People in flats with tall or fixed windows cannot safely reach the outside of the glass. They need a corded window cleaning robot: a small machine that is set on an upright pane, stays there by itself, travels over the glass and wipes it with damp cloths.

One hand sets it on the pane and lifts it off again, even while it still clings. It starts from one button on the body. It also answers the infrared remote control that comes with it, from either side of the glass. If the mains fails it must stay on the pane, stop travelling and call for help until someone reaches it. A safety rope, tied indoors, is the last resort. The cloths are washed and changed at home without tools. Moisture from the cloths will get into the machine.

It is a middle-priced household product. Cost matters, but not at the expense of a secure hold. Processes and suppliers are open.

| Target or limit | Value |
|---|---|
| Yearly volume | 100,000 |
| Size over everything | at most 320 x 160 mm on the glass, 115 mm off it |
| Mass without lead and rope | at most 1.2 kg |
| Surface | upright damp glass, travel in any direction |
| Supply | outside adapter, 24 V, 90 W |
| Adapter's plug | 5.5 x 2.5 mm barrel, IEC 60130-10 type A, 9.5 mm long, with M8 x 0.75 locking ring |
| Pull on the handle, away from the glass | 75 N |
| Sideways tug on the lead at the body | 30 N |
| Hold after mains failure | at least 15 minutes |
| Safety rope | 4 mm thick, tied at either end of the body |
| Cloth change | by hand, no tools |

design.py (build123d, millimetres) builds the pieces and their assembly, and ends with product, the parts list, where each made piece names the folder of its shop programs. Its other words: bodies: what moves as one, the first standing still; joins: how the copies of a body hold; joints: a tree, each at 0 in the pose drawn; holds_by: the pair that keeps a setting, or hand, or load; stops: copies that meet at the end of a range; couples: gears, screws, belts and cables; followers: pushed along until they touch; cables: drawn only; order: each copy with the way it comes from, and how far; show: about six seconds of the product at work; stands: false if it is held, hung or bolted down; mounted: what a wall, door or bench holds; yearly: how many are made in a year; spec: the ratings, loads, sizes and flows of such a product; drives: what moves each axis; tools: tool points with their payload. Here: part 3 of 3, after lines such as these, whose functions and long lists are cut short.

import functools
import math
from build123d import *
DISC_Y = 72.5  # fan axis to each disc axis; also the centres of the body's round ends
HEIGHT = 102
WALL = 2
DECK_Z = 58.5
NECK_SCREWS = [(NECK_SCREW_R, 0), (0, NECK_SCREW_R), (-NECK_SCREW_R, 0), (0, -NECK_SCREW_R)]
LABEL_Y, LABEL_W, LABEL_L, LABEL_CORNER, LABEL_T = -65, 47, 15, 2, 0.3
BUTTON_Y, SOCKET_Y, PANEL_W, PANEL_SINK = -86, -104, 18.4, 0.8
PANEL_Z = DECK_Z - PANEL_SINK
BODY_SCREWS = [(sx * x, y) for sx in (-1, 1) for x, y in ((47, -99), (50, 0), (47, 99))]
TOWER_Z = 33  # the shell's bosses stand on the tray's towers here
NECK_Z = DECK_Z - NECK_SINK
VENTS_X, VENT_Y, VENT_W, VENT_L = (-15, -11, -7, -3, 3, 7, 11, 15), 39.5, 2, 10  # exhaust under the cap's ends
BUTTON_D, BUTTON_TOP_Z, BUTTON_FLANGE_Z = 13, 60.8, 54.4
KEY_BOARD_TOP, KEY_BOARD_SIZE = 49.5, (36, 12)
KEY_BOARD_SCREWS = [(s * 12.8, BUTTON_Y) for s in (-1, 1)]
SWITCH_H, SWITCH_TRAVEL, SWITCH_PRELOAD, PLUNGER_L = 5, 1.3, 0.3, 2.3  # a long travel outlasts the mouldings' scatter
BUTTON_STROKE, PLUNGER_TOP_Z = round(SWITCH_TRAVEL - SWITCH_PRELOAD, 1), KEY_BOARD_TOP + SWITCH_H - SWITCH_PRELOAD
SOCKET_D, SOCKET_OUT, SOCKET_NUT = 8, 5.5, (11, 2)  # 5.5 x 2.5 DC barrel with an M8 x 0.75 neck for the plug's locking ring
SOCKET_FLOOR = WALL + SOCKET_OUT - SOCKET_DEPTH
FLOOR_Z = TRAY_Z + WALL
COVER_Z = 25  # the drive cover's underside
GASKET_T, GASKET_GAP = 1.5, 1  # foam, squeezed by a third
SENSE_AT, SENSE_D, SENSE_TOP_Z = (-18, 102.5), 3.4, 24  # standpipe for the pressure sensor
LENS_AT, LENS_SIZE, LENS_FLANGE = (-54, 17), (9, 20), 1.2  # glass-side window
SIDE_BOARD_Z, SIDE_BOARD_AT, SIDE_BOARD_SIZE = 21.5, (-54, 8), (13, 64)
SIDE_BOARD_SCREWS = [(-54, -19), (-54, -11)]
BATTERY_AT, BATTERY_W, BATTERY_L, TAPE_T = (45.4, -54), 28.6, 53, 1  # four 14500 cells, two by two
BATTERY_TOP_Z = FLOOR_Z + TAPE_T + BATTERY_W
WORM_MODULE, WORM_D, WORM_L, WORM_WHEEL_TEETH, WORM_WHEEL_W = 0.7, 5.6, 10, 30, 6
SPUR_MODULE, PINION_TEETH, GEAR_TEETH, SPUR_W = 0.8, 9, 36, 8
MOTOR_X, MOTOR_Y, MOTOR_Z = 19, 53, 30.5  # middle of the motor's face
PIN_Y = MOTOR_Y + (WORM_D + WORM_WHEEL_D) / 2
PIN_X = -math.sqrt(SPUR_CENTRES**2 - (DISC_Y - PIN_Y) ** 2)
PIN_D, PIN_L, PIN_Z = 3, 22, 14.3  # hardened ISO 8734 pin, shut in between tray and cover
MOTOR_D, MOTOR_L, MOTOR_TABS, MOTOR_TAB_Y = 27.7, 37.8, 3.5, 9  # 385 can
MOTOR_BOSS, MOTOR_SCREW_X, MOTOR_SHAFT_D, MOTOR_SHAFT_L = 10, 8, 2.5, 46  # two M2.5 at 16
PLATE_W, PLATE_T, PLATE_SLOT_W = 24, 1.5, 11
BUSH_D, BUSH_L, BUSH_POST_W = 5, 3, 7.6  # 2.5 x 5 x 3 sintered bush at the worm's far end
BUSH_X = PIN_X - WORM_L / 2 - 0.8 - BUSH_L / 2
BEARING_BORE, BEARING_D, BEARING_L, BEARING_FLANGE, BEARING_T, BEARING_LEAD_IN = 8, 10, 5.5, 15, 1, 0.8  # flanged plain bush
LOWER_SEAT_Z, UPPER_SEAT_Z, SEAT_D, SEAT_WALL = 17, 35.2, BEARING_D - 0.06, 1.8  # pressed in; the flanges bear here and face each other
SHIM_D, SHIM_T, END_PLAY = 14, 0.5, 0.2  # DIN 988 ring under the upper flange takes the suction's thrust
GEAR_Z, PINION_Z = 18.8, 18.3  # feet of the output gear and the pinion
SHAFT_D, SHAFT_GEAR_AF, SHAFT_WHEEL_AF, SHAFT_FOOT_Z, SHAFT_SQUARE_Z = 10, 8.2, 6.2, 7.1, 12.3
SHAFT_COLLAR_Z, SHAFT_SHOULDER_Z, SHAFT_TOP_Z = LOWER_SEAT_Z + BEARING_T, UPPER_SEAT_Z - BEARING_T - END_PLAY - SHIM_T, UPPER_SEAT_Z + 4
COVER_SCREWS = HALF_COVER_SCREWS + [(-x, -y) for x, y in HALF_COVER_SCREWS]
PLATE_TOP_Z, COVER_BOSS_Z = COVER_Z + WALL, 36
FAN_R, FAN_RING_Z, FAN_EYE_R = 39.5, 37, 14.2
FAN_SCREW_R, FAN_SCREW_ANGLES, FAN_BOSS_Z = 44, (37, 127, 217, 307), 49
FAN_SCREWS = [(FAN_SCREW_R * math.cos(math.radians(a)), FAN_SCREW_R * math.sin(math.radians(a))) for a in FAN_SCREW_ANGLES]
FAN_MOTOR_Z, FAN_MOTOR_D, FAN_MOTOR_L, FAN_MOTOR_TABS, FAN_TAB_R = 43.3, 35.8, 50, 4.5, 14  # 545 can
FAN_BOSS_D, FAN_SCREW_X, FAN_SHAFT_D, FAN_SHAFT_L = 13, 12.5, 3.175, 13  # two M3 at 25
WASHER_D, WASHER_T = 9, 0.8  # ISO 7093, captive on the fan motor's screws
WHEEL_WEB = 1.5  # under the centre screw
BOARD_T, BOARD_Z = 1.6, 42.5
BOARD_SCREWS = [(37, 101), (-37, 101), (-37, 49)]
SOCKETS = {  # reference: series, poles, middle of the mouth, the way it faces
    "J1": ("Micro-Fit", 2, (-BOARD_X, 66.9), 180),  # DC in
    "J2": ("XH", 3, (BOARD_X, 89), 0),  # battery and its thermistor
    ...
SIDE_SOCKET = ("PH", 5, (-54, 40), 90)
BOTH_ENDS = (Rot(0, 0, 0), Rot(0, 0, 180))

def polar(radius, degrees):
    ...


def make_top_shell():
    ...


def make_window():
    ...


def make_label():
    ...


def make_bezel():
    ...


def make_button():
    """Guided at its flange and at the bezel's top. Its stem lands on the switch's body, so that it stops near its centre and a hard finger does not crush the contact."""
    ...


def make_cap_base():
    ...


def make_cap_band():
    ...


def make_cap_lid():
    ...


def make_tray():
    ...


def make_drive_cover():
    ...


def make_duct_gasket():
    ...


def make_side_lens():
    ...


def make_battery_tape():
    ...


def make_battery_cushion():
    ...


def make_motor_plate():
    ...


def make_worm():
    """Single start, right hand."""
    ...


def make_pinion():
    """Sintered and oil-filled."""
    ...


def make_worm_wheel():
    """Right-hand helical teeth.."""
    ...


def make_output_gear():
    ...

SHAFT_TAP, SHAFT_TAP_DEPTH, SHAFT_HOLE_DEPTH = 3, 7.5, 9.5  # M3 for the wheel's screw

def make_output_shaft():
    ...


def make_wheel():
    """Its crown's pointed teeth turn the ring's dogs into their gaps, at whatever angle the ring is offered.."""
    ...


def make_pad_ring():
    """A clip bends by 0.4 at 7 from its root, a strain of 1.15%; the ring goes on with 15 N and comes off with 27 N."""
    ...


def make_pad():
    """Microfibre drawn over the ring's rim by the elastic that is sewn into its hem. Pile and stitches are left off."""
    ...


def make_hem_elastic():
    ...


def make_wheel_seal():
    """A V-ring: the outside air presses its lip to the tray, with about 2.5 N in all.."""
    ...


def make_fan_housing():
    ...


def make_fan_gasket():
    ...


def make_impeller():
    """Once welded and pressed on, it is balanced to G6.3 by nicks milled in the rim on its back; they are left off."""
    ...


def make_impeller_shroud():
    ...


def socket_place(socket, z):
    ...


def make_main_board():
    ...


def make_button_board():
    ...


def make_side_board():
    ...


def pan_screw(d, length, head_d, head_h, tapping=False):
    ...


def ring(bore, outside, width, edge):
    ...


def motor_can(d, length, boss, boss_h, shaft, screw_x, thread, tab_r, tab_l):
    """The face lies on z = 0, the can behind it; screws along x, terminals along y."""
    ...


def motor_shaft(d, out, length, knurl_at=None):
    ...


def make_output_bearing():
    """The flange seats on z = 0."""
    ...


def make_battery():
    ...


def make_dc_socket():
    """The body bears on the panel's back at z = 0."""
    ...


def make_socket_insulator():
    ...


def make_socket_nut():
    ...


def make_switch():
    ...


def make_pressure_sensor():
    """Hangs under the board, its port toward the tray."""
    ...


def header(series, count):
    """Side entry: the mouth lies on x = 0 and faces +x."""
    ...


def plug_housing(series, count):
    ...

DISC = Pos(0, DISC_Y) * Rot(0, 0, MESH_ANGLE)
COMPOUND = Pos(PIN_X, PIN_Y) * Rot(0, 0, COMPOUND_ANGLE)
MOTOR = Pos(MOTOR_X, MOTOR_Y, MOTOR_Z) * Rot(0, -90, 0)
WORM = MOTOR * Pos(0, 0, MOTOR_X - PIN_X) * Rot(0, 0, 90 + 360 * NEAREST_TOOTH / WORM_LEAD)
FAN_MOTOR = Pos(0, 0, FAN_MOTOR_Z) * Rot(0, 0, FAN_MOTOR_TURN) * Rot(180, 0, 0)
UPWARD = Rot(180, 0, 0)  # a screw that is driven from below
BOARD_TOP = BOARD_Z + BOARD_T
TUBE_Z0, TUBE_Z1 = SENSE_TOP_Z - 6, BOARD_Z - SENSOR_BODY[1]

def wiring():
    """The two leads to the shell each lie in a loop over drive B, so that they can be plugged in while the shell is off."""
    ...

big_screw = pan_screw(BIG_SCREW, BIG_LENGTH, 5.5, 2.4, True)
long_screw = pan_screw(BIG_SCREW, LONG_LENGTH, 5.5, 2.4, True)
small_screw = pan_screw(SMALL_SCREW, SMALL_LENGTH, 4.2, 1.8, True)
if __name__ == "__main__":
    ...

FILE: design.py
    motor_screw, fan_motor_screw, wheel_screw = pan_screw(2.5, 4, 5, 2.1), pan_screw(3, 6, 5.6, 2.4), pan_screw(3, 8, 5.6, 2.4)
    output_bearing, shim = make_output_bearing(), ring(BEARING_BORE + 0.06, SHIM_D, SHIM_T, 0)
    disc_motor = motor_can(MOTOR_D, MOTOR_L, MOTOR_BOSS, PLATE_T, MOTOR_SHAFT_D, MOTOR_SCREW_X, 2.5, MOTOR_TAB_Y, MOTOR_TABS)
    disc_motor_shaft = motor_shaft(MOTOR_SHAFT_D, MOTOR_SHAFT_L, MOTOR_L, MOTOR_X - PIN_X)
    plate, worm, bush, pin = make_motor_plate(), make_worm(), ring(MOTOR_SHAFT_D + 0.03, BUSH_D, BUSH_L, 0.2), ring(0, PIN_D, PIN_L, 0.3)
    helical, pinion, gear, shaft = make_worm_wheel(), make_pinion(), make_output_gear(), make_output_shaft()
    wheel, seal, pad_ring, pad, elastic = make_wheel(), make_wheel_seal(), make_pad_ring(), make_pad(), make_hem_elastic()
    washer = ring(3.2, WASHER_D, WASHER_T, 0)
    mates = {s[:2]: (header(*s[:2]), plug_housing(*s[:2])) for s in SOCKETS.values()}
    places = {kind: [socket_place(s, BOARD_TOP) for s in SOCKETS.values() if s[:2] == kind] for kind in mates}
    places["PH", 5].append(socket_place(SIDE_SOCKET, SIDE_BOARD_Z + BOARD_T))
    socket_at = Pos(0, SOCKET_Y, PANEL_Z - WALL)
    assembly = Compound(children=[
        make_tray(),  # Tray-1
        make_top_shell(),  # Top shell-1
        make_window(),  # Window-1
        Pos(0, LABEL_Y, DECK_Z - LABEL_T) * make_label(),  # Label-1
        make_cap_base(),  # Cap base-1
        make_cap_band(),  # Cap band-1
        make_cap_lid(),  # Cap lid-1
        Pos(0, BUTTON_Y) * make_bezel(),  # Bezel-1
        Pos(0, BUTTON_Y) * make_button(),  # Button-1
        Pos(0, 0, KEY_BOARD_TOP - BOARD_T) * make_button_board(),  # Button board-1
        Pos(0, BUTTON_Y, KEY_BOARD_TOP) * make_switch(),  # Switch-1
        Pos(0, BUTTON_Y, PLUNGER_TOP_Z - PLUNGER_L) * ring(0, 3.5, PLUNGER_L, 0.15),  # Switch plunger-1
        socket_at * make_dc_socket(),  # DC socket-1
        socket_at * Pos(0, 0, SOCKET_FLOOR) * make_socket_insulator(),  # DC socket insulator-1
        Pos(0, SOCKET_Y, PANEL_Z) * Rot(0, 0, 30) * make_socket_nut(),  # Socket nut-1
        make_drive_cover(),  # Drive cover-1
        Pos(0, 0, COVER_Z - GASKET_GAP) * make_duct_gasket(),  # Duct gasket-1
        *[end * MOTOR * disc_motor for end in BOTH_ENDS],  # Disc motor
        *[end * MOTOR * disc_motor_shaft for end in BOTH_ENDS],  # Disc motor shaft
        *[end * MOTOR * plate for end in BOTH_ENDS],  # Motor plate
        *[end * MOTOR * Pos(s * MOTOR_SCREW_X, 0, PLATE_T) * motor_screw for end in BOTH_ENDS for s in (-1, 1)],  # Motor screw
        *[end * WORM * worm for end in BOTH_ENDS],  # Worm
        *[end * MOTOR * Pos(0, 0, MOTOR_X - BUSH_X - BUSH_L / 2) * bush for end in BOTH_ENDS],  # Worm bush
        *[end * Pos(PIN_X, PIN_Y, PIN_Z) * pin for end in BOTH_ENDS],  # Gear pin
        *[end * COMPOUND * helical for end in BOTH_ENDS],  # Worm wheel
        *[end * COMPOUND * pinion for end in BOTH_ENDS],  # Pinion
        *[end * DISC * gear for end in BOTH_ENDS],  # Output gear
        *[end * DISC * shaft for end in BOTH_ENDS],  # Output shaft
        *[end * Pos(0, DISC_Y) * at * output_bearing for end in BOTH_ENDS for at in (Pos(0, 0, LOWER_SEAT_Z), Pos(0, 0, UPPER_SEAT_Z) * UPWARD)],  # Output bearing
        *[end * Pos(0, DISC_Y, SHAFT_SHOULDER_Z) * shim for end in BOTH_ENDS],  # Thrust ring
        *[end * DISC * wheel for end in BOTH_ENDS],  # Wheel
        *[end * DISC * seal for end in BOTH_ENDS],  # Wheel seal
        *[end * DISC * Pos(0, 0, SHAFT_FOOT_Z - WHEEL_WEB) * UPWARD * wheel_screw for end in BOTH_ENDS],  # Wheel screw
        *[end * DISC * pad_ring for end in BOTH_ENDS],  # Pad ring
        *[end * DISC * pad for end in BOTH_ENDS],  # Pad
        *[end * DISC * elastic for end in BOTH_ENDS],  # Hem elastic
        make_fan_housing(),  # Fan housing-1
        Pos(0, 0, FAN_RING_Z - (GASKET_T - GASKET_GAP) / 2) * make_fan_gasket(),  # Fan gasket-1
        FAN_MOTOR * motor_can(FAN_MOTOR_D, FAN_MOTOR_L, FAN_BOSS_D, 4.5, FAN_SHAFT_D, FAN_SCREW_X, 3, FAN_TAB_R, FAN_MOTOR_TABS),  # Fan motor-1
        FAN_MOTOR * motor_shaft(FAN_SHAFT_D, FAN_SHAFT_L, FAN_MOTOR_L),  # Fan motor shaft-1
        *[FAN_MOTOR * Pos(s * FAN_SCREW_X, 0, WALL) * washer for s in (-1, 1)],  # Fan motor washer
        *[FAN_MOTOR * Pos(s * FAN_SCREW_X, 0, WALL + WASHER_T) * fan_motor_screw for s in (-1, 1)],  # Fan motor screw
        make_impeller(),  # Impeller-1
        make_impeller_shroud(),  # Impeller shroud-1
        Pos(0, 0, BOARD_Z) * make_main_board(),  # Main board-1
        Pos(*SENSE_AT, BOARD_Z) * make_pressure_sensor(),  # Pressure sensor-1
        Pos(*SENSE_AT, TUBE_Z0) * ring(3, 5, TUBE_Z1 - TUBE_Z0, 0),  # Pressure tube-1
        Pos(0, 0, SIDE_BOARD_Z) * make_side_board(),  # Side board-1
        Pos(*LENS_AT) * make_side_lens(),  # Side lens-1
        Pos(*BATTERY_AT, FLOOR_Z) * make_battery_tape(),  # Battery tape-1
        Pos(*BATTERY_AT, BATTERY_TOP_Z - BATTERY_W / 2) * make_battery(),  # Battery-1
        Pos(*BATTERY_AT, BATTERY_TOP_Z) * make_battery_cushion(),  # Battery cushion-1
        *[place * mates["Micro-Fit", 2][0] for place in places["Micro-Fit", 2]],  # Supply socket
        *[place * mates["Micro-Fit", 2][1] for place in places["Micro-Fit", 2]],  # Supply plug
        *[place * mates["VH", 2][0] for place in places["VH", 2]],  # Fan socket
        *[place * mates["VH", 2][1] for place in places["VH", 2]],  # Fan plug
        *[place * mates["XH", 2][0] for place in places["XH", 2]],  # Power socket
        *[place * mates["XH", 2][1] for place in places["XH", 2]],  # Power plug
        *[place * mates["XH", 3][0] for place in places["XH", 3]],  # Battery socket
        *[place * mates["XH", 3][1] for place in places["XH", 3]],  # Battery plug
        *[place * mates["PH", 2][0] for place in places["PH", 2]],  # Button socket
        *[place * mates["PH", 2][1] for place in places["PH", 2]],  # Button plug
        *[place * mates["PH", 5][0] for place in places["PH", 5]],  # Signal socket
        *[place * mates["PH", 5][1] for place in places["PH", 5]],  # Signal plug
        *[Pos(x, y, COVER_BOSS_Z) * long_screw for x, y in COVER_SCREWS],  # Cover screw
        *[Pos(x, y, FAN_BOSS_Z) * long_screw for x, y in FAN_SCREWS],  # Fan screw
        *[Pos(x, y, BOARD_TOP) * big_screw for x, y in BOARD_SCREWS],  # Main board screw
        *[Pos(x, y, TOWER_Z - WALL) * UPWARD * big_screw for x, y in BODY_SCREWS],  # Body screw
        *[Pos(x, y, NECK_Z - WALL) * UPWARD * small_screw for x, y in NECK_SCREWS],  # Neck screw
        *[Pos(x, y, KEY_BOARD_TOP - BOARD_T) * UPWARD * small_screw for x, y in KEY_BOARD_SCREWS],  # Button board screw
        *[Pos(x, y, SIDE_BOARD_Z + BOARD_T) * small_screw for x, y in SIDE_BOARD_SCREWS],  # Side board screw
    ])


# ================================================================ Product
def made(folder, material, finish, **more):
    return {"folder": folder, "material": material, "finish": finish, **more}


def bought(name, material, finish, grams, **more):
    return {"bought": name, "material": material, "finish": finish, "grams": grams, **more}


def tapped(d, pitch, *runs, male=False):
    return [{"male": male, "d": d, "pitch": pitch, "from": list(a), "to": list(b)} for a, b in runs]


def copies(name, *numbers):
    return [f"{name}-{n}" for n in numbers]


def every(name, count):
    return copies(name, *range(1, count + 1))


def put(names, way=(0, 0, 1), travel=40):
    return {"put": [names] if isinstance(names, str) else names, "from": list(way), "travel": travel}


def fitted(steps):
    """Every copy that these steps put in."""
    return [copy for step in steps for copy in (fitted(step["steps"]) if "steps" in step else step["put"]) if not copy.startswith("@")]


DOWN = (0, 0, -1)
DRIVES = (("A", 1, 1), ("B", 2, -1))  # name, copy number, side
DISC_MOTOR = "brushed DC motor 385, 24 V, 11000 rpm, stall 65 mN m at 3.3 A, ball bearings, PTC cut-out, suppression capacitors, knurled shaft 2.5 x 46"  # wound and shafted to order
FAN_MOTOR_NAME = "brushed DC motor 545, 18 V, 43 W, 19000 rpm at 15 mN m, suppression capacitors and chokes, knurled shaft 3.175"
SWITCH_NAME = "long-travel SMD tact switch, 6 square, 5 high, makes at 0.9 of 1.3 travel, 400 gf, 12 V 50 mA"
SOCKET_NAME = "DC barrel socket, panel 5.5 x 2.5, threaded neck M8, body with two flats, 24 V 5 A"
TAPPING_LONG, TAPPING_BIG, TAPPING_SMALL = {"bought": "TAPPING 2.9x19"}, {"bought": "TAPPING 2.9x9.5"}, {"bought": "TAPPING 2.2x6.5"}
TRAY_LEADS = [("Fan", 1, "J3"), ("Power", 1, "J4"), ("Power", 2, "J5"), ("Battery", 1, "J2"), ("Signal", 1, "J6")]
SHELL_LEADS = [("Supply", 1, "J1"), ("Button", 1, "J7")]
PLUGGED = TRAY_LEADS + SHELL_LEADS


def plug_in(leads):
    return [put(f"{kind} plug-{n}", (*(round(v) for v in polar(1, SOCKETS[ref][3])), 0), 10) for kind, n, ref in leads]


ORDER = [
    {"put": ["Tray-1"]},
    put(copies("Output bearing", 1, 3)),
    put(every("Gear pin", 2)),
    put(every("Output shaft", 2)),
    put(every("Output gear", 2)),
    *[step for name, n, s in DRIVES for step in (
        {"group": f"compound {name}", "steps": [{"put": [f"Worm wheel-{n}"]}, put(f"Pinion-{n}", DOWN)]},
        {"group": f"drive {name}", "steps": [
            {"put": [f"Disc motor-{n}", f"Disc motor shaft-{n}"]},
            put(f"Motor plate-{n}", (-s, 0, 0), 55),
            put(copies("Motor screw", 2 * n - 1, 2 * n), (-s, 0, 0), 55),
            put(f"Worm-{n}", (-s, 0, 0), 25),
            put(f"Worm bush-{n}", (-s, 0, 0), 10),
            put(f"@compound {name}", (0, s, 0), 20),  # it goes on its pin first, and turns as the worm sinks into mesh
        ]},
        put(f"@drive {name}"),
    )],
    put(every("Thrust ring", 2)),
    put("Duct gasket-1"),
    {"group": "cover", "steps": [{"put": ["Drive cover-1"]}, put(copies("Output bearing", 2, 4), DOWN)]},
    put("@cover"),
    put(every("Cover screw", len(COVER_SCREWS))),
    put("Fan gasket-1"),
    {"group": "fan unit", "steps": [
        {"put": ["Fan housing-1"]},
        put(["Fan motor-1", "Fan motor shaft-1"], travel=50),
        put(every("Fan motor washer", 2), DOWN),
        put(every("Fan motor screw", 2), DOWN),
        {"group": "impeller", "steps": [{"put": ["Impeller-1"]}, put("Impeller shroud-1", DOWN)]},
        put("@impeller", DOWN),
    ]},
    put("@fan unit"),
    put(every("Fan screw", len(FAN_SCREWS))),
    put("Side lens-1"),
    {"group": "side board", "steps": [{"put": ["Side board-1"]}, put("Signal socket-2"), put("Signal plug-2", (0, 1, 0), 12)]},
    put("@side board"),
    put(every("Side board screw", len(SIDE_BOARD_SCREWS))),
    put("Pressure tube-1"),
    {"group": "main board", "steps": [{"put": ["Main board-1"]}, put("Pressure sensor-1", DOWN), put([f"{kind} socket-{n}" for kind, n, _ in PLUGGED])]},
    put("@main board"),
    put(every("Main board screw", len(BOARD_SCREWS))),
    put("Battery tape-1"),
    put("Battery-1"),

    put("Battery cushion-1"),
    *plug_in(TRAY_LEADS),
    {"group": "top", "steps": [
        {"put": ["Top shell-1"]},
        put(["Window-1", "Label-1"]),
        put(["DC socket-1", "DC socket insulator-1"], DOWN),
        put("Socket nut-1"),
        put("Bezel-1", DOWN),
        put("Button-1", DOWN),
        {"group": "key board", "steps": [{"put": ["Button board-1"]}, put(["Switch-1", "Switch plunger-1"])]},
        put("@key board", DOWN),
        put(every("Button board screw", 2), DOWN),
        put("Cap base-1"),
        put(every("Neck screw", len(NECK_SCREWS)), DOWN),
        put("Cap band-1"),
        put("Cap lid-1"),
    ]},
    *plug_in(SHELL_LEADS),
    put("@top", travel=90),
    put(every("Body screw", len(BODY_SCREWS)), DOWN),
    *[step for name, n, _ in DRIVES for step in (
        {"group": f"wheel {name}", "steps": [{"put": [f"Wheel-{n}"]}, put(f"Wheel seal-{n}")]},
        put(f"@wheel {name}", DOWN),
        put(f"Wheel screw-{n}", DOWN),
        {"group": f"cloth {name}", "steps": [{"put": [f"Pad-{n}"]}, put(f"Hem elastic-{n}")]},
        {"group": f"pad {name}", "steps": [{"put": [f"Pad ring-{n}"]}, put(f"@cloth {name}", DOWN)]},
        put(f"@pad {name}", DOWN),
    )],
]
MOVING = {
    **{f"disc {name}": [f"{piece}-{n}" for piece in ("Output shaft", "Output gear", "Thrust ring", "Wheel", "Wheel seal", "Wheel screw", "Pad ring", "Pad", "Hem elastic")] for name, n, _ in DRIVES},
    **{f"compound {name}": [f"Worm wheel-{n}", f"Pinion-{n}"] for name, n, _ in DRIVES},
    **{f"worm {name}": [f"Disc motor shaft-{n}", f"Worm-{n}"] for name, n, _ in DRIVES},
    "fan": ["Fan motor shaft-1", "Impeller-1", "Impeller shroud-1"],
    "button": ["Button-1"],
    "switch": ["Switch plunger-1"],
}
FRAME = [copy for copy in fitted(ORDER) if not any(copy in body for body in MOVING.values())]
SWING = 30  # of the frame to each side

# The disc drive: worm 1 : 30, then 9 : 36, so 120 : 1, greased, with 63% of efficiency. Cloth (0.83) and seal (0.09) drag with 0.92 N m.
# 1 N m at 70 rpm asks 13.2 mN m of the motor, 20% of its stall: 8400 rpm, 0.76 A, 17.5 W, of which 5.9 W heat the motor and 4 W the worm.
# The discs work in turn, so each drive has half of that heat. At the drivers' limit of 1.5 A a disc gives 2.1 N m.
# The spur teeth carry 69 N, 29 MPa at the output gear's root; the worm wheel's carry 25 N.
# The fan: a tip speed of 70 m/s at 19000 rpm gives about 3000 Pa; 2800 Pa press each disc on with 29 N, against a weight of 10.5 N.
# On the battery it is pulsed down to 1.3 A and 1600 Pa, 17 N a disc; 90% of the pack's charge last 20 minutes.
product = {
    "name": "Twin-disc window cleaning robot",
    "yearly": 100000,
    "pieces": {
        "Tray": made("tray", "PC-ABS V0", "black plastic"),  # the warm disc motors and worm bushes lie in it
        "Top shell": made("top_shell", "ABS", "white plastic"),
        "Window": made("window", "PC", "#0c0a0c plastic"),  # smoked: black over the dark inside, but the lamps shine through
        "Label": made("label", "PET", "black plastic"),
        "Cap base": made("cap_base", "ABS", "white plastic"),
        "Cap band": made("cap_band", "ABS", "chrome"),
        "Cap lid": made("cap_lid", "ABS", "white plastic"),
        "Bezel": made("bezel", "ABS", "black plastic"),
        "Button": made("button", "ABS", "white plastic"),
        "Drive cover": made("drive_cover", "PC-ABS V0", "black plastic"),
        "Duct gasket": made("duct_gasket", "foam", "dark grey foam"),
        "Motor plate": made("motor_plate", "galvanised steel DX51D", "zinc steel"),
        "Worm": made("worm", "brass C360", "brass"),
        "Worm wheel": made("worm_wheel", "acetal (POM)", "white plastic"),
        "Pinion": made("pinion", "sintered steel", "steel"),
        "Output gear": made("output_gear", "PA6-GF30", "black plastic"),
        "Output shaft": made("output_shaft", "stainless steel 304", "stainless steel", threads=tapped(SHAFT_TAP, 0.5, ((0, 0, SHAFT_FOOT_Z), (0, 0, SHAFT_FOOT_Z + SHAFT_TAP_DEPTH)))),
        "Wheel": made("wheel", "PA6-GF30", "black plastic"),
        "Wheel seal": made("wheel_seal", "rubber NBR", "black rubber"),
        "Pad ring": made("pad_ring", "ABS", "black plastic"),
        "Pad": made("pad", "fabric", "#b4b4b2 fabric"),
        "Fan housing": made("fan_housing", "PC-ABS V0", "black plastic"),
        "Fan gasket": made("fan_gasket", "foam", "dark grey foam"),
        "Impeller": made("impeller", "PA6-GF30", "black plastic"),
        "Impeller shroud": made("impeller_shroud", "PA6-GF30", "black plastic"),
        "Side lens": made("side_lens", "PC", "clear"),
        "Battery tape": made("battery_tape", "foam", "dark grey foam"),
        "Battery cushion": made("battery_cushion", "foam", "dark grey foam"),
        "Main board": made("main_board", "FR4", "green"),  # varnished after soldering, but for its sockets and the sensor's port
        "Button board": made("button_board", "FR4", "green"),
        "Side board": made("side_board", "FR4", "green"),
        # The armatures' mass is counted with the cans
        "Disc motor": bought(DISC_MOTOR, "steel", "zinc steel", 71, threads=tapped(2.5, 0.45, *[((s * MOTOR_SCREW_X, 0, 0), (s * MOTOR_SCREW_X, 0, -3)) for s in (-1, 1)])),
        "Disc motor shaft": bought(DISC_MOTOR, "steel", "steel", 3),
        "Fan motor": bought(FAN_MOTOR_NAME, "steel", "zinc steel", 156, threads=tapped(3, 0.5, *[((s * FAN_SCREW_X, 0, 0), (s * FAN_SCREW_X, 0, -3.5)) for s in (-1, 1)])),
        "Fan motor shaft": bought(FAN_MOTOR_NAME, "steel", "steel", 4),
        "Battery": bought("lithium-ion battery pack 4S, 14500 cells, 14.8 V 500 mAh, with protection and balancing board and thermistor", "PVC", "#1565d8 plastic", 80),
        "Output bearing": bought("flanged plain bush 8 x 10 x 5.5, flange 15, plastic", "filled pa6 with solid lubricant", "dark grey plastic", 0.37),
        "Thrust ring": bought("shim ring 8 x 14 x 0.5, steel, DIN 988", "steel strip, cold rolled", "steel", 0.41),
        "Worm bush": bought("sintered bronze bush 2.5 x 5 x 3", "sintered bronze", "bronze", 0.29),
        "Hem elastic": bought("round elastic cord 2, sewn into a ring of 90 and stretched", "rubber", "grey rubber", 1),
        "Gear pin": bought("hardened dowel pin 3 m6 x 22, steel, ISO 8734", "hardened steel, 60 HRC", "ground steel", 1.22),
        "Switch": bought(SWITCH_NAME, "PA6", "black plastic", 0.25),
        "Switch plunger": bought(SWITCH_NAME, "acetal (POM)", "grey plastic", 0.03),
        "DC socket": bought(SOCKET_NAME, "brass, nickel-plated", "nickel", 4.5, threads=tapped(SOCKET_D, 0.75, ((0, 0, 0), (0, 0, WALL + SOCKET_OUT)), male=True)),
        "DC socket insulator": bought(SOCKET_NAME, "PA6", "black plastic", 0.1),
        "Socket nut": bought("thin panel nut M8x0.75, hexagon 11, 2 thick, brass", "brass, nickel-plated", "nickel", 0.9, threads=tapped(SOCKET_D, 0.75, ((0, 0, 0), (0, 0, SOCKET_NUT[1])))),
        "Pressure sensor": bought("gauge pressure sensor XGZP6859D, -10 kPa, 3.3 V", "PPS", "black plastic", 0.4),
        "Pressure tube": bought("silicone tube 3 x 5, 21 long", "silicone", "clear", 0.3, tube=5),
        "Supply socket": bought("Molex Micro-Fit header, 2 poles, right angle, 5 A", "PA6", "black plastic", 0.6),
        "Supply plug": bought("Molex Micro-Fit receptacle housing, 2 poles, 5 A", "PA6", "black plastic", 0.5),
        "Fan socket": bought("JST VH header, 2 poles, side entry, 10 A", "PA6", "white plastic", 0.8),
        "Fan plug": bought("JST VH plug housing, 2 poles, 10 A", "PA6", "white plastic", 0.7),
        "Power socket": bought("JST XH header, 2 poles, side entry", "PA6", "white plastic", 0.3),
        "Power plug": bought("JST XH plug housing, 2 poles", "PA6", "white plastic", 0.2),
        "Battery socket": bought("JST XH header, 3 poles, side entry", "PA6", "white plastic", 0.4),
        "Battery plug": bought("JST XH plug housing, 3 poles", "PA6", "white plastic", 0.3),
        "Button socket": bought("JST PH header, 2 poles, side entry", "PA6", "white plastic", 0.15),
        "Button plug": bought("JST PH plug housing, 2 poles", "PA6", "white plastic", 0.1),
        "Signal socket": bought("JST PH header, 5 poles, side entry", "PA6", "white plastic", 0.35),
        "Signal plug": bought("JST PH plug housing, 5 poles", "PA6", "white plastic", 0.25),
        "Motor screw": {"bought": "ISO7045 M2.5x4"},
        "Fan motor screw": {"bought": "ISO7045 M3x6"},  # with a nylon locking patch
        "Fan motor washer": bought("large or penny washer ISO7093 M3, 9 x 0.8, zinc steel", "mild steel", "zinc steel", 0.35),
        "Wheel screw": {"bought": "ISO7045 M3x8", "material": "stainless steel 304"},
        "Cover screw": TAPPING_LONG,
        "Fan screw": TAPPING_LONG,
        "Main board screw": TAPPING_BIG,
        "Body screw": TAPPING_BIG,
        "Neck screw": TAPPING_SMALL,
        "Button board screw": TAPPING_SMALL,
        "Side board screw": TAPPING_SMALL,
    },
    # The frame swings about the disc that grips the glass. The discs take turns at this; here it is always disc B
    "bodies": {"disc B": MOVING["disc B"], "frame": FRAME, **MOVING},
    "joins": [
        ["Window-1", "Top shell-1", "glue"],
        ["Label-1", "Top shell-1", "glue"],
        ["Cap lid-1", "Cap base-1", "snap"],
        ["DC socket insulator-1", "DC socket-1", "press"],
        ["Duct gasket-1", "Tray-1", "glue"],
        ["Side lens-1", "Tray-1", "glue"],
        ["Battery tape-1", "Tray-1", "glue"],
        ["Battery-1", "Battery tape-1", "glue"],
        ["Battery cushion-1", "Battery-1", "glue"],
        ["Switch-1", "Button board-1", "solder"],
        ["Pressure sensor-1", "Main board-1", "solder"],
        ["Pressure tube-1", "Tray-1", "press"],
        ["Pressure tube-1", "Pressure sensor-1", "press"],
        ["Impeller-1", "Fan motor shaft-1", "press"],
        ["Impeller shroud-1", "Impeller-1", "weld"],  # ultrasonic
        *[[f"{kind} socket-{n}", "Main board-1", "solder"] for kind, n, _ in PLUGGED],
        ["Signal socket-2", "Side board-1", "solder"],
        *[[f"{kind} plug-{n}", f"{kind} socket-{n}", "press"] for kind, n, _ in [*PLUGGED, ("Signal", 2, "")]],  # keyed plugs that latch and come out by hand
        *[join for _, n, _ in DRIVES for join in (
            [f"Worm-{n}", f"Disc motor shaft-{n}", "press"],
            [f"Pinion-{n}", f"Worm wheel-{n}", "press"],
            [f"Output bearing-{2 * n - 1}", "Tray-1", "press"],
            [f"Output bearing-{2 * n}", "Drive cover-1", "press"],
            [f"Hem elastic-{n}", f"Pad-{n}", "sew"],
            [f"Wheel screw-{n}", f"Output shaft-{n}", "glue"],  # thread locker, here and on the disc motors' screws
            *[[screw, f"Disc motor-{n}", "glue"] for screw in copies("Motor screw", 2 * n - 1, 2 * n)],
            [f"Wheel seal-{n}", f"Wheel-{n}", "glue"],
            [f"Pad ring-{n}", f"Wheel-{n}", "snap"],  # ramped both ways: it is pulled off by hand to change the cloth
        )],
    ],
    "joints": [
        {"name": "disc B", "type": "hinge", "on": "disc B", "moves": "frame", "at": [0, -DISC_Y, GEAR_Z], "axis": [0, 0, -1]},
        {"name": "disc A", "type": "hinge", "on": "frame", "moves": "disc A", "at": [0, DISC_Y, GEAR_Z], "axis": [0, 0, 1]},
        *[joint for name, _, s in DRIVES for joint in (
            {"name": f"compound {name}", "type": "hinge", "on": "frame", "moves": f"compound {name}", "at": [s * PIN_X, s * PIN_Y, MOTOR_Z], "axis": [0, 0, 1]},
            {"name": f"worm {name}", "type": "hinge", "on": "frame", "moves": f"worm {name}", "at": [s * MOTOR_X, s * MOTOR_Y, MOTOR_Z], "axis": [s, 0, 0]},
        )],
        {"name": "fan", "type": "hinge", "on": "frame", "moves": "fan", "at": [0, 0, FAN_MOTOR_Z], "axis": [0, 0, 1]},
        {"name": "button", "type": "slide", "on": "frame", "moves": "button", "at": [0, BUTTON_Y, BUTTON_TOP_Z], "axis": [0, 0, -1], "range": [0, BUTTON_STROKE],
         "holds_by": ["Switch plunger-1", "Switch-1"]},  # the switch's own dome holds the button out
        {"name": "switch", "type": "slide", "on": "frame", "moves": "switch", "at": [0, BUTTON_Y, PLUNGER_TOP_Z], "axis": [0, 0, -1], "range": [0, BUTTON_STROKE]},
    ],
    "stops": [
        {"joint": "button", "at": 0, "between": ["Button-1", "Bezel-1"]},
        {"joint": "button", "at": BUTTON_STROKE, "between": ["Button-1", "Switch-1"]},
    ],
    "followers": [{"joint": "switch", "between": ["Switch plunger-1", "Button-1"], "toward": -1}],
    "couples": [couple for name, n, _ in DRIVES for couple in (
        {"follows": f"compound {name}", "drive": f"disc {name}", "ratio": -GEAR_TEETH / PINION_TEETH, "between": [f"Pinion-{n}", f"Output gear-{n}"]},
        {"follows": f"worm {name}", "drive": f"compound {name}", "ratio": -WORM_WHEEL_TEETH, "between": [f"Worm-{n}", f"Worm wheel-{n}"]},
    )],
    "drives": [
        *[{"joint": f"disc {name}", "by": [f"Disc motor-{n}", f"Disc motor shaft-{n}"], "rated": 1, "peak": 2, "speed": 420} for name, n, _ in DRIVES],
        {"joint": "fan", "by": ["Fan motor-1", "Fan motor shaft-1"], "rated": 0.015, "peak": 0.04, "speed": 114000},
    ],
    "stands": False,
    "mounted": ["Pad-2"],  # suction holds both pads to upright glass, and both slide on it; off the glass it lies on them
    "tools": [{"on": f"Pad-{n}", "at": [0, s * DISC_Y, 0], "payload_kg": 0} for _, n, s in DRIVES],
    # The adapter with its lead, the safety rope with its clamp for the lead, and the remote control come with the robot and are left out
    # Rails
    #   VF    24 V 3.75 A  outside adapter > DC socket > red and black pair > J1 > 5 A fuse > surge clamp; feeds both H-bridges, the charger and, by a diode, VBUS
    #         fan 1.8 + both discs 1.52 + logic 0.03 = 3.35 A. The controller shares 1.9 A between the discs; with both bridges at their own limit it is 4.8 A, under the fuse
    #   VBAT  14.8 V 1.3 A on mains loss: battery > red, black and white (thermistor) > J2 > 3 A fuse > MOSFET Q4 > diode > VBUS; it cannot reach the H-bridges
    #         charger U5: 0.25 A, then 16.8 V within 0.75%, full in 2.5 hours; off unless the controller enables it, which it does with the fan at rest
    #   VBUS  24 V, or 14.4 V on backup: the fan and the step-down converter
    #   3V3   0.2 A from the step-down converter: controller, gyroscope, pressure sensor, receivers, lamps, buzzer
    # Loads and inputs
    #   fan motor     2.4 A, limited to 6.4   MOSFET Q1, pulsed to 18 V, with flywheel diode, shunt, amplifier U10 and comparator U9 > J3 (10 A) > pair through the neck
    #   disc motor A  0.76 A, limited to 1.5   H-bridge U2 with its shunt > J4 > pair; shorted by the bridge to hold
    #   disc motor B  the same   H-bridge U3 > J5 > pair behind the fan housing's fence
    #   button        switch > white pair > J7 > controller; a short press stops both bridges and leaves the fan running, a long one switches off
    #   side board    two lamps and the glass-side receiver > five white wires > J6
    #   vacuum        standpipe > silicone tube > sensor under the main board; a leak under either disc also shows in the fan's current
    "cables": wiring(),
    "order": ORDER,
    "show": [
        {"move": {"button": BUTTON_STROKE}, "seconds": 0.3},
        {"move": {"button": 0, "fan": 1440}, "light": True, "seconds": 0.7},
        {"move": {"fan": 4320, "disc A": 420, "disc B": SWING}, "seconds": 1, "steady": True},
        {"move": {"fan": 10080, "disc A": -420, "disc B": -SWING}, "seconds": 2, "steady": True},
        {"move": {"fan": 15840, "disc A": 420, "disc B": SWING}, "seconds": 2, "steady": True},
    ],
    "spec": {
        "size": [144, 290, HEIGHT],
        "grams": 1070,
        "volts": 24,
        "watts": 90,
        "loads": [{"joint": f"disc {name}", "newton_metres": 1} for name, _, _ in DRIVES] + [
            {"on": "Cap base-1", "newtons": 75, "way": [0, 0, 1]},
            {"on": "DC socket-1", "newtons": 30, "way": [1, 0, 0]},  # a tug on the lead
        ],
        "flows": [{"of": "air", "bar": 0.028, "in": [8, s * (DISC_Y - 21), 6], "out": [VENTS_X[4], s * VENT_Y, 80], "bore": 2} for _, _, s in DRIVES],
    },
}
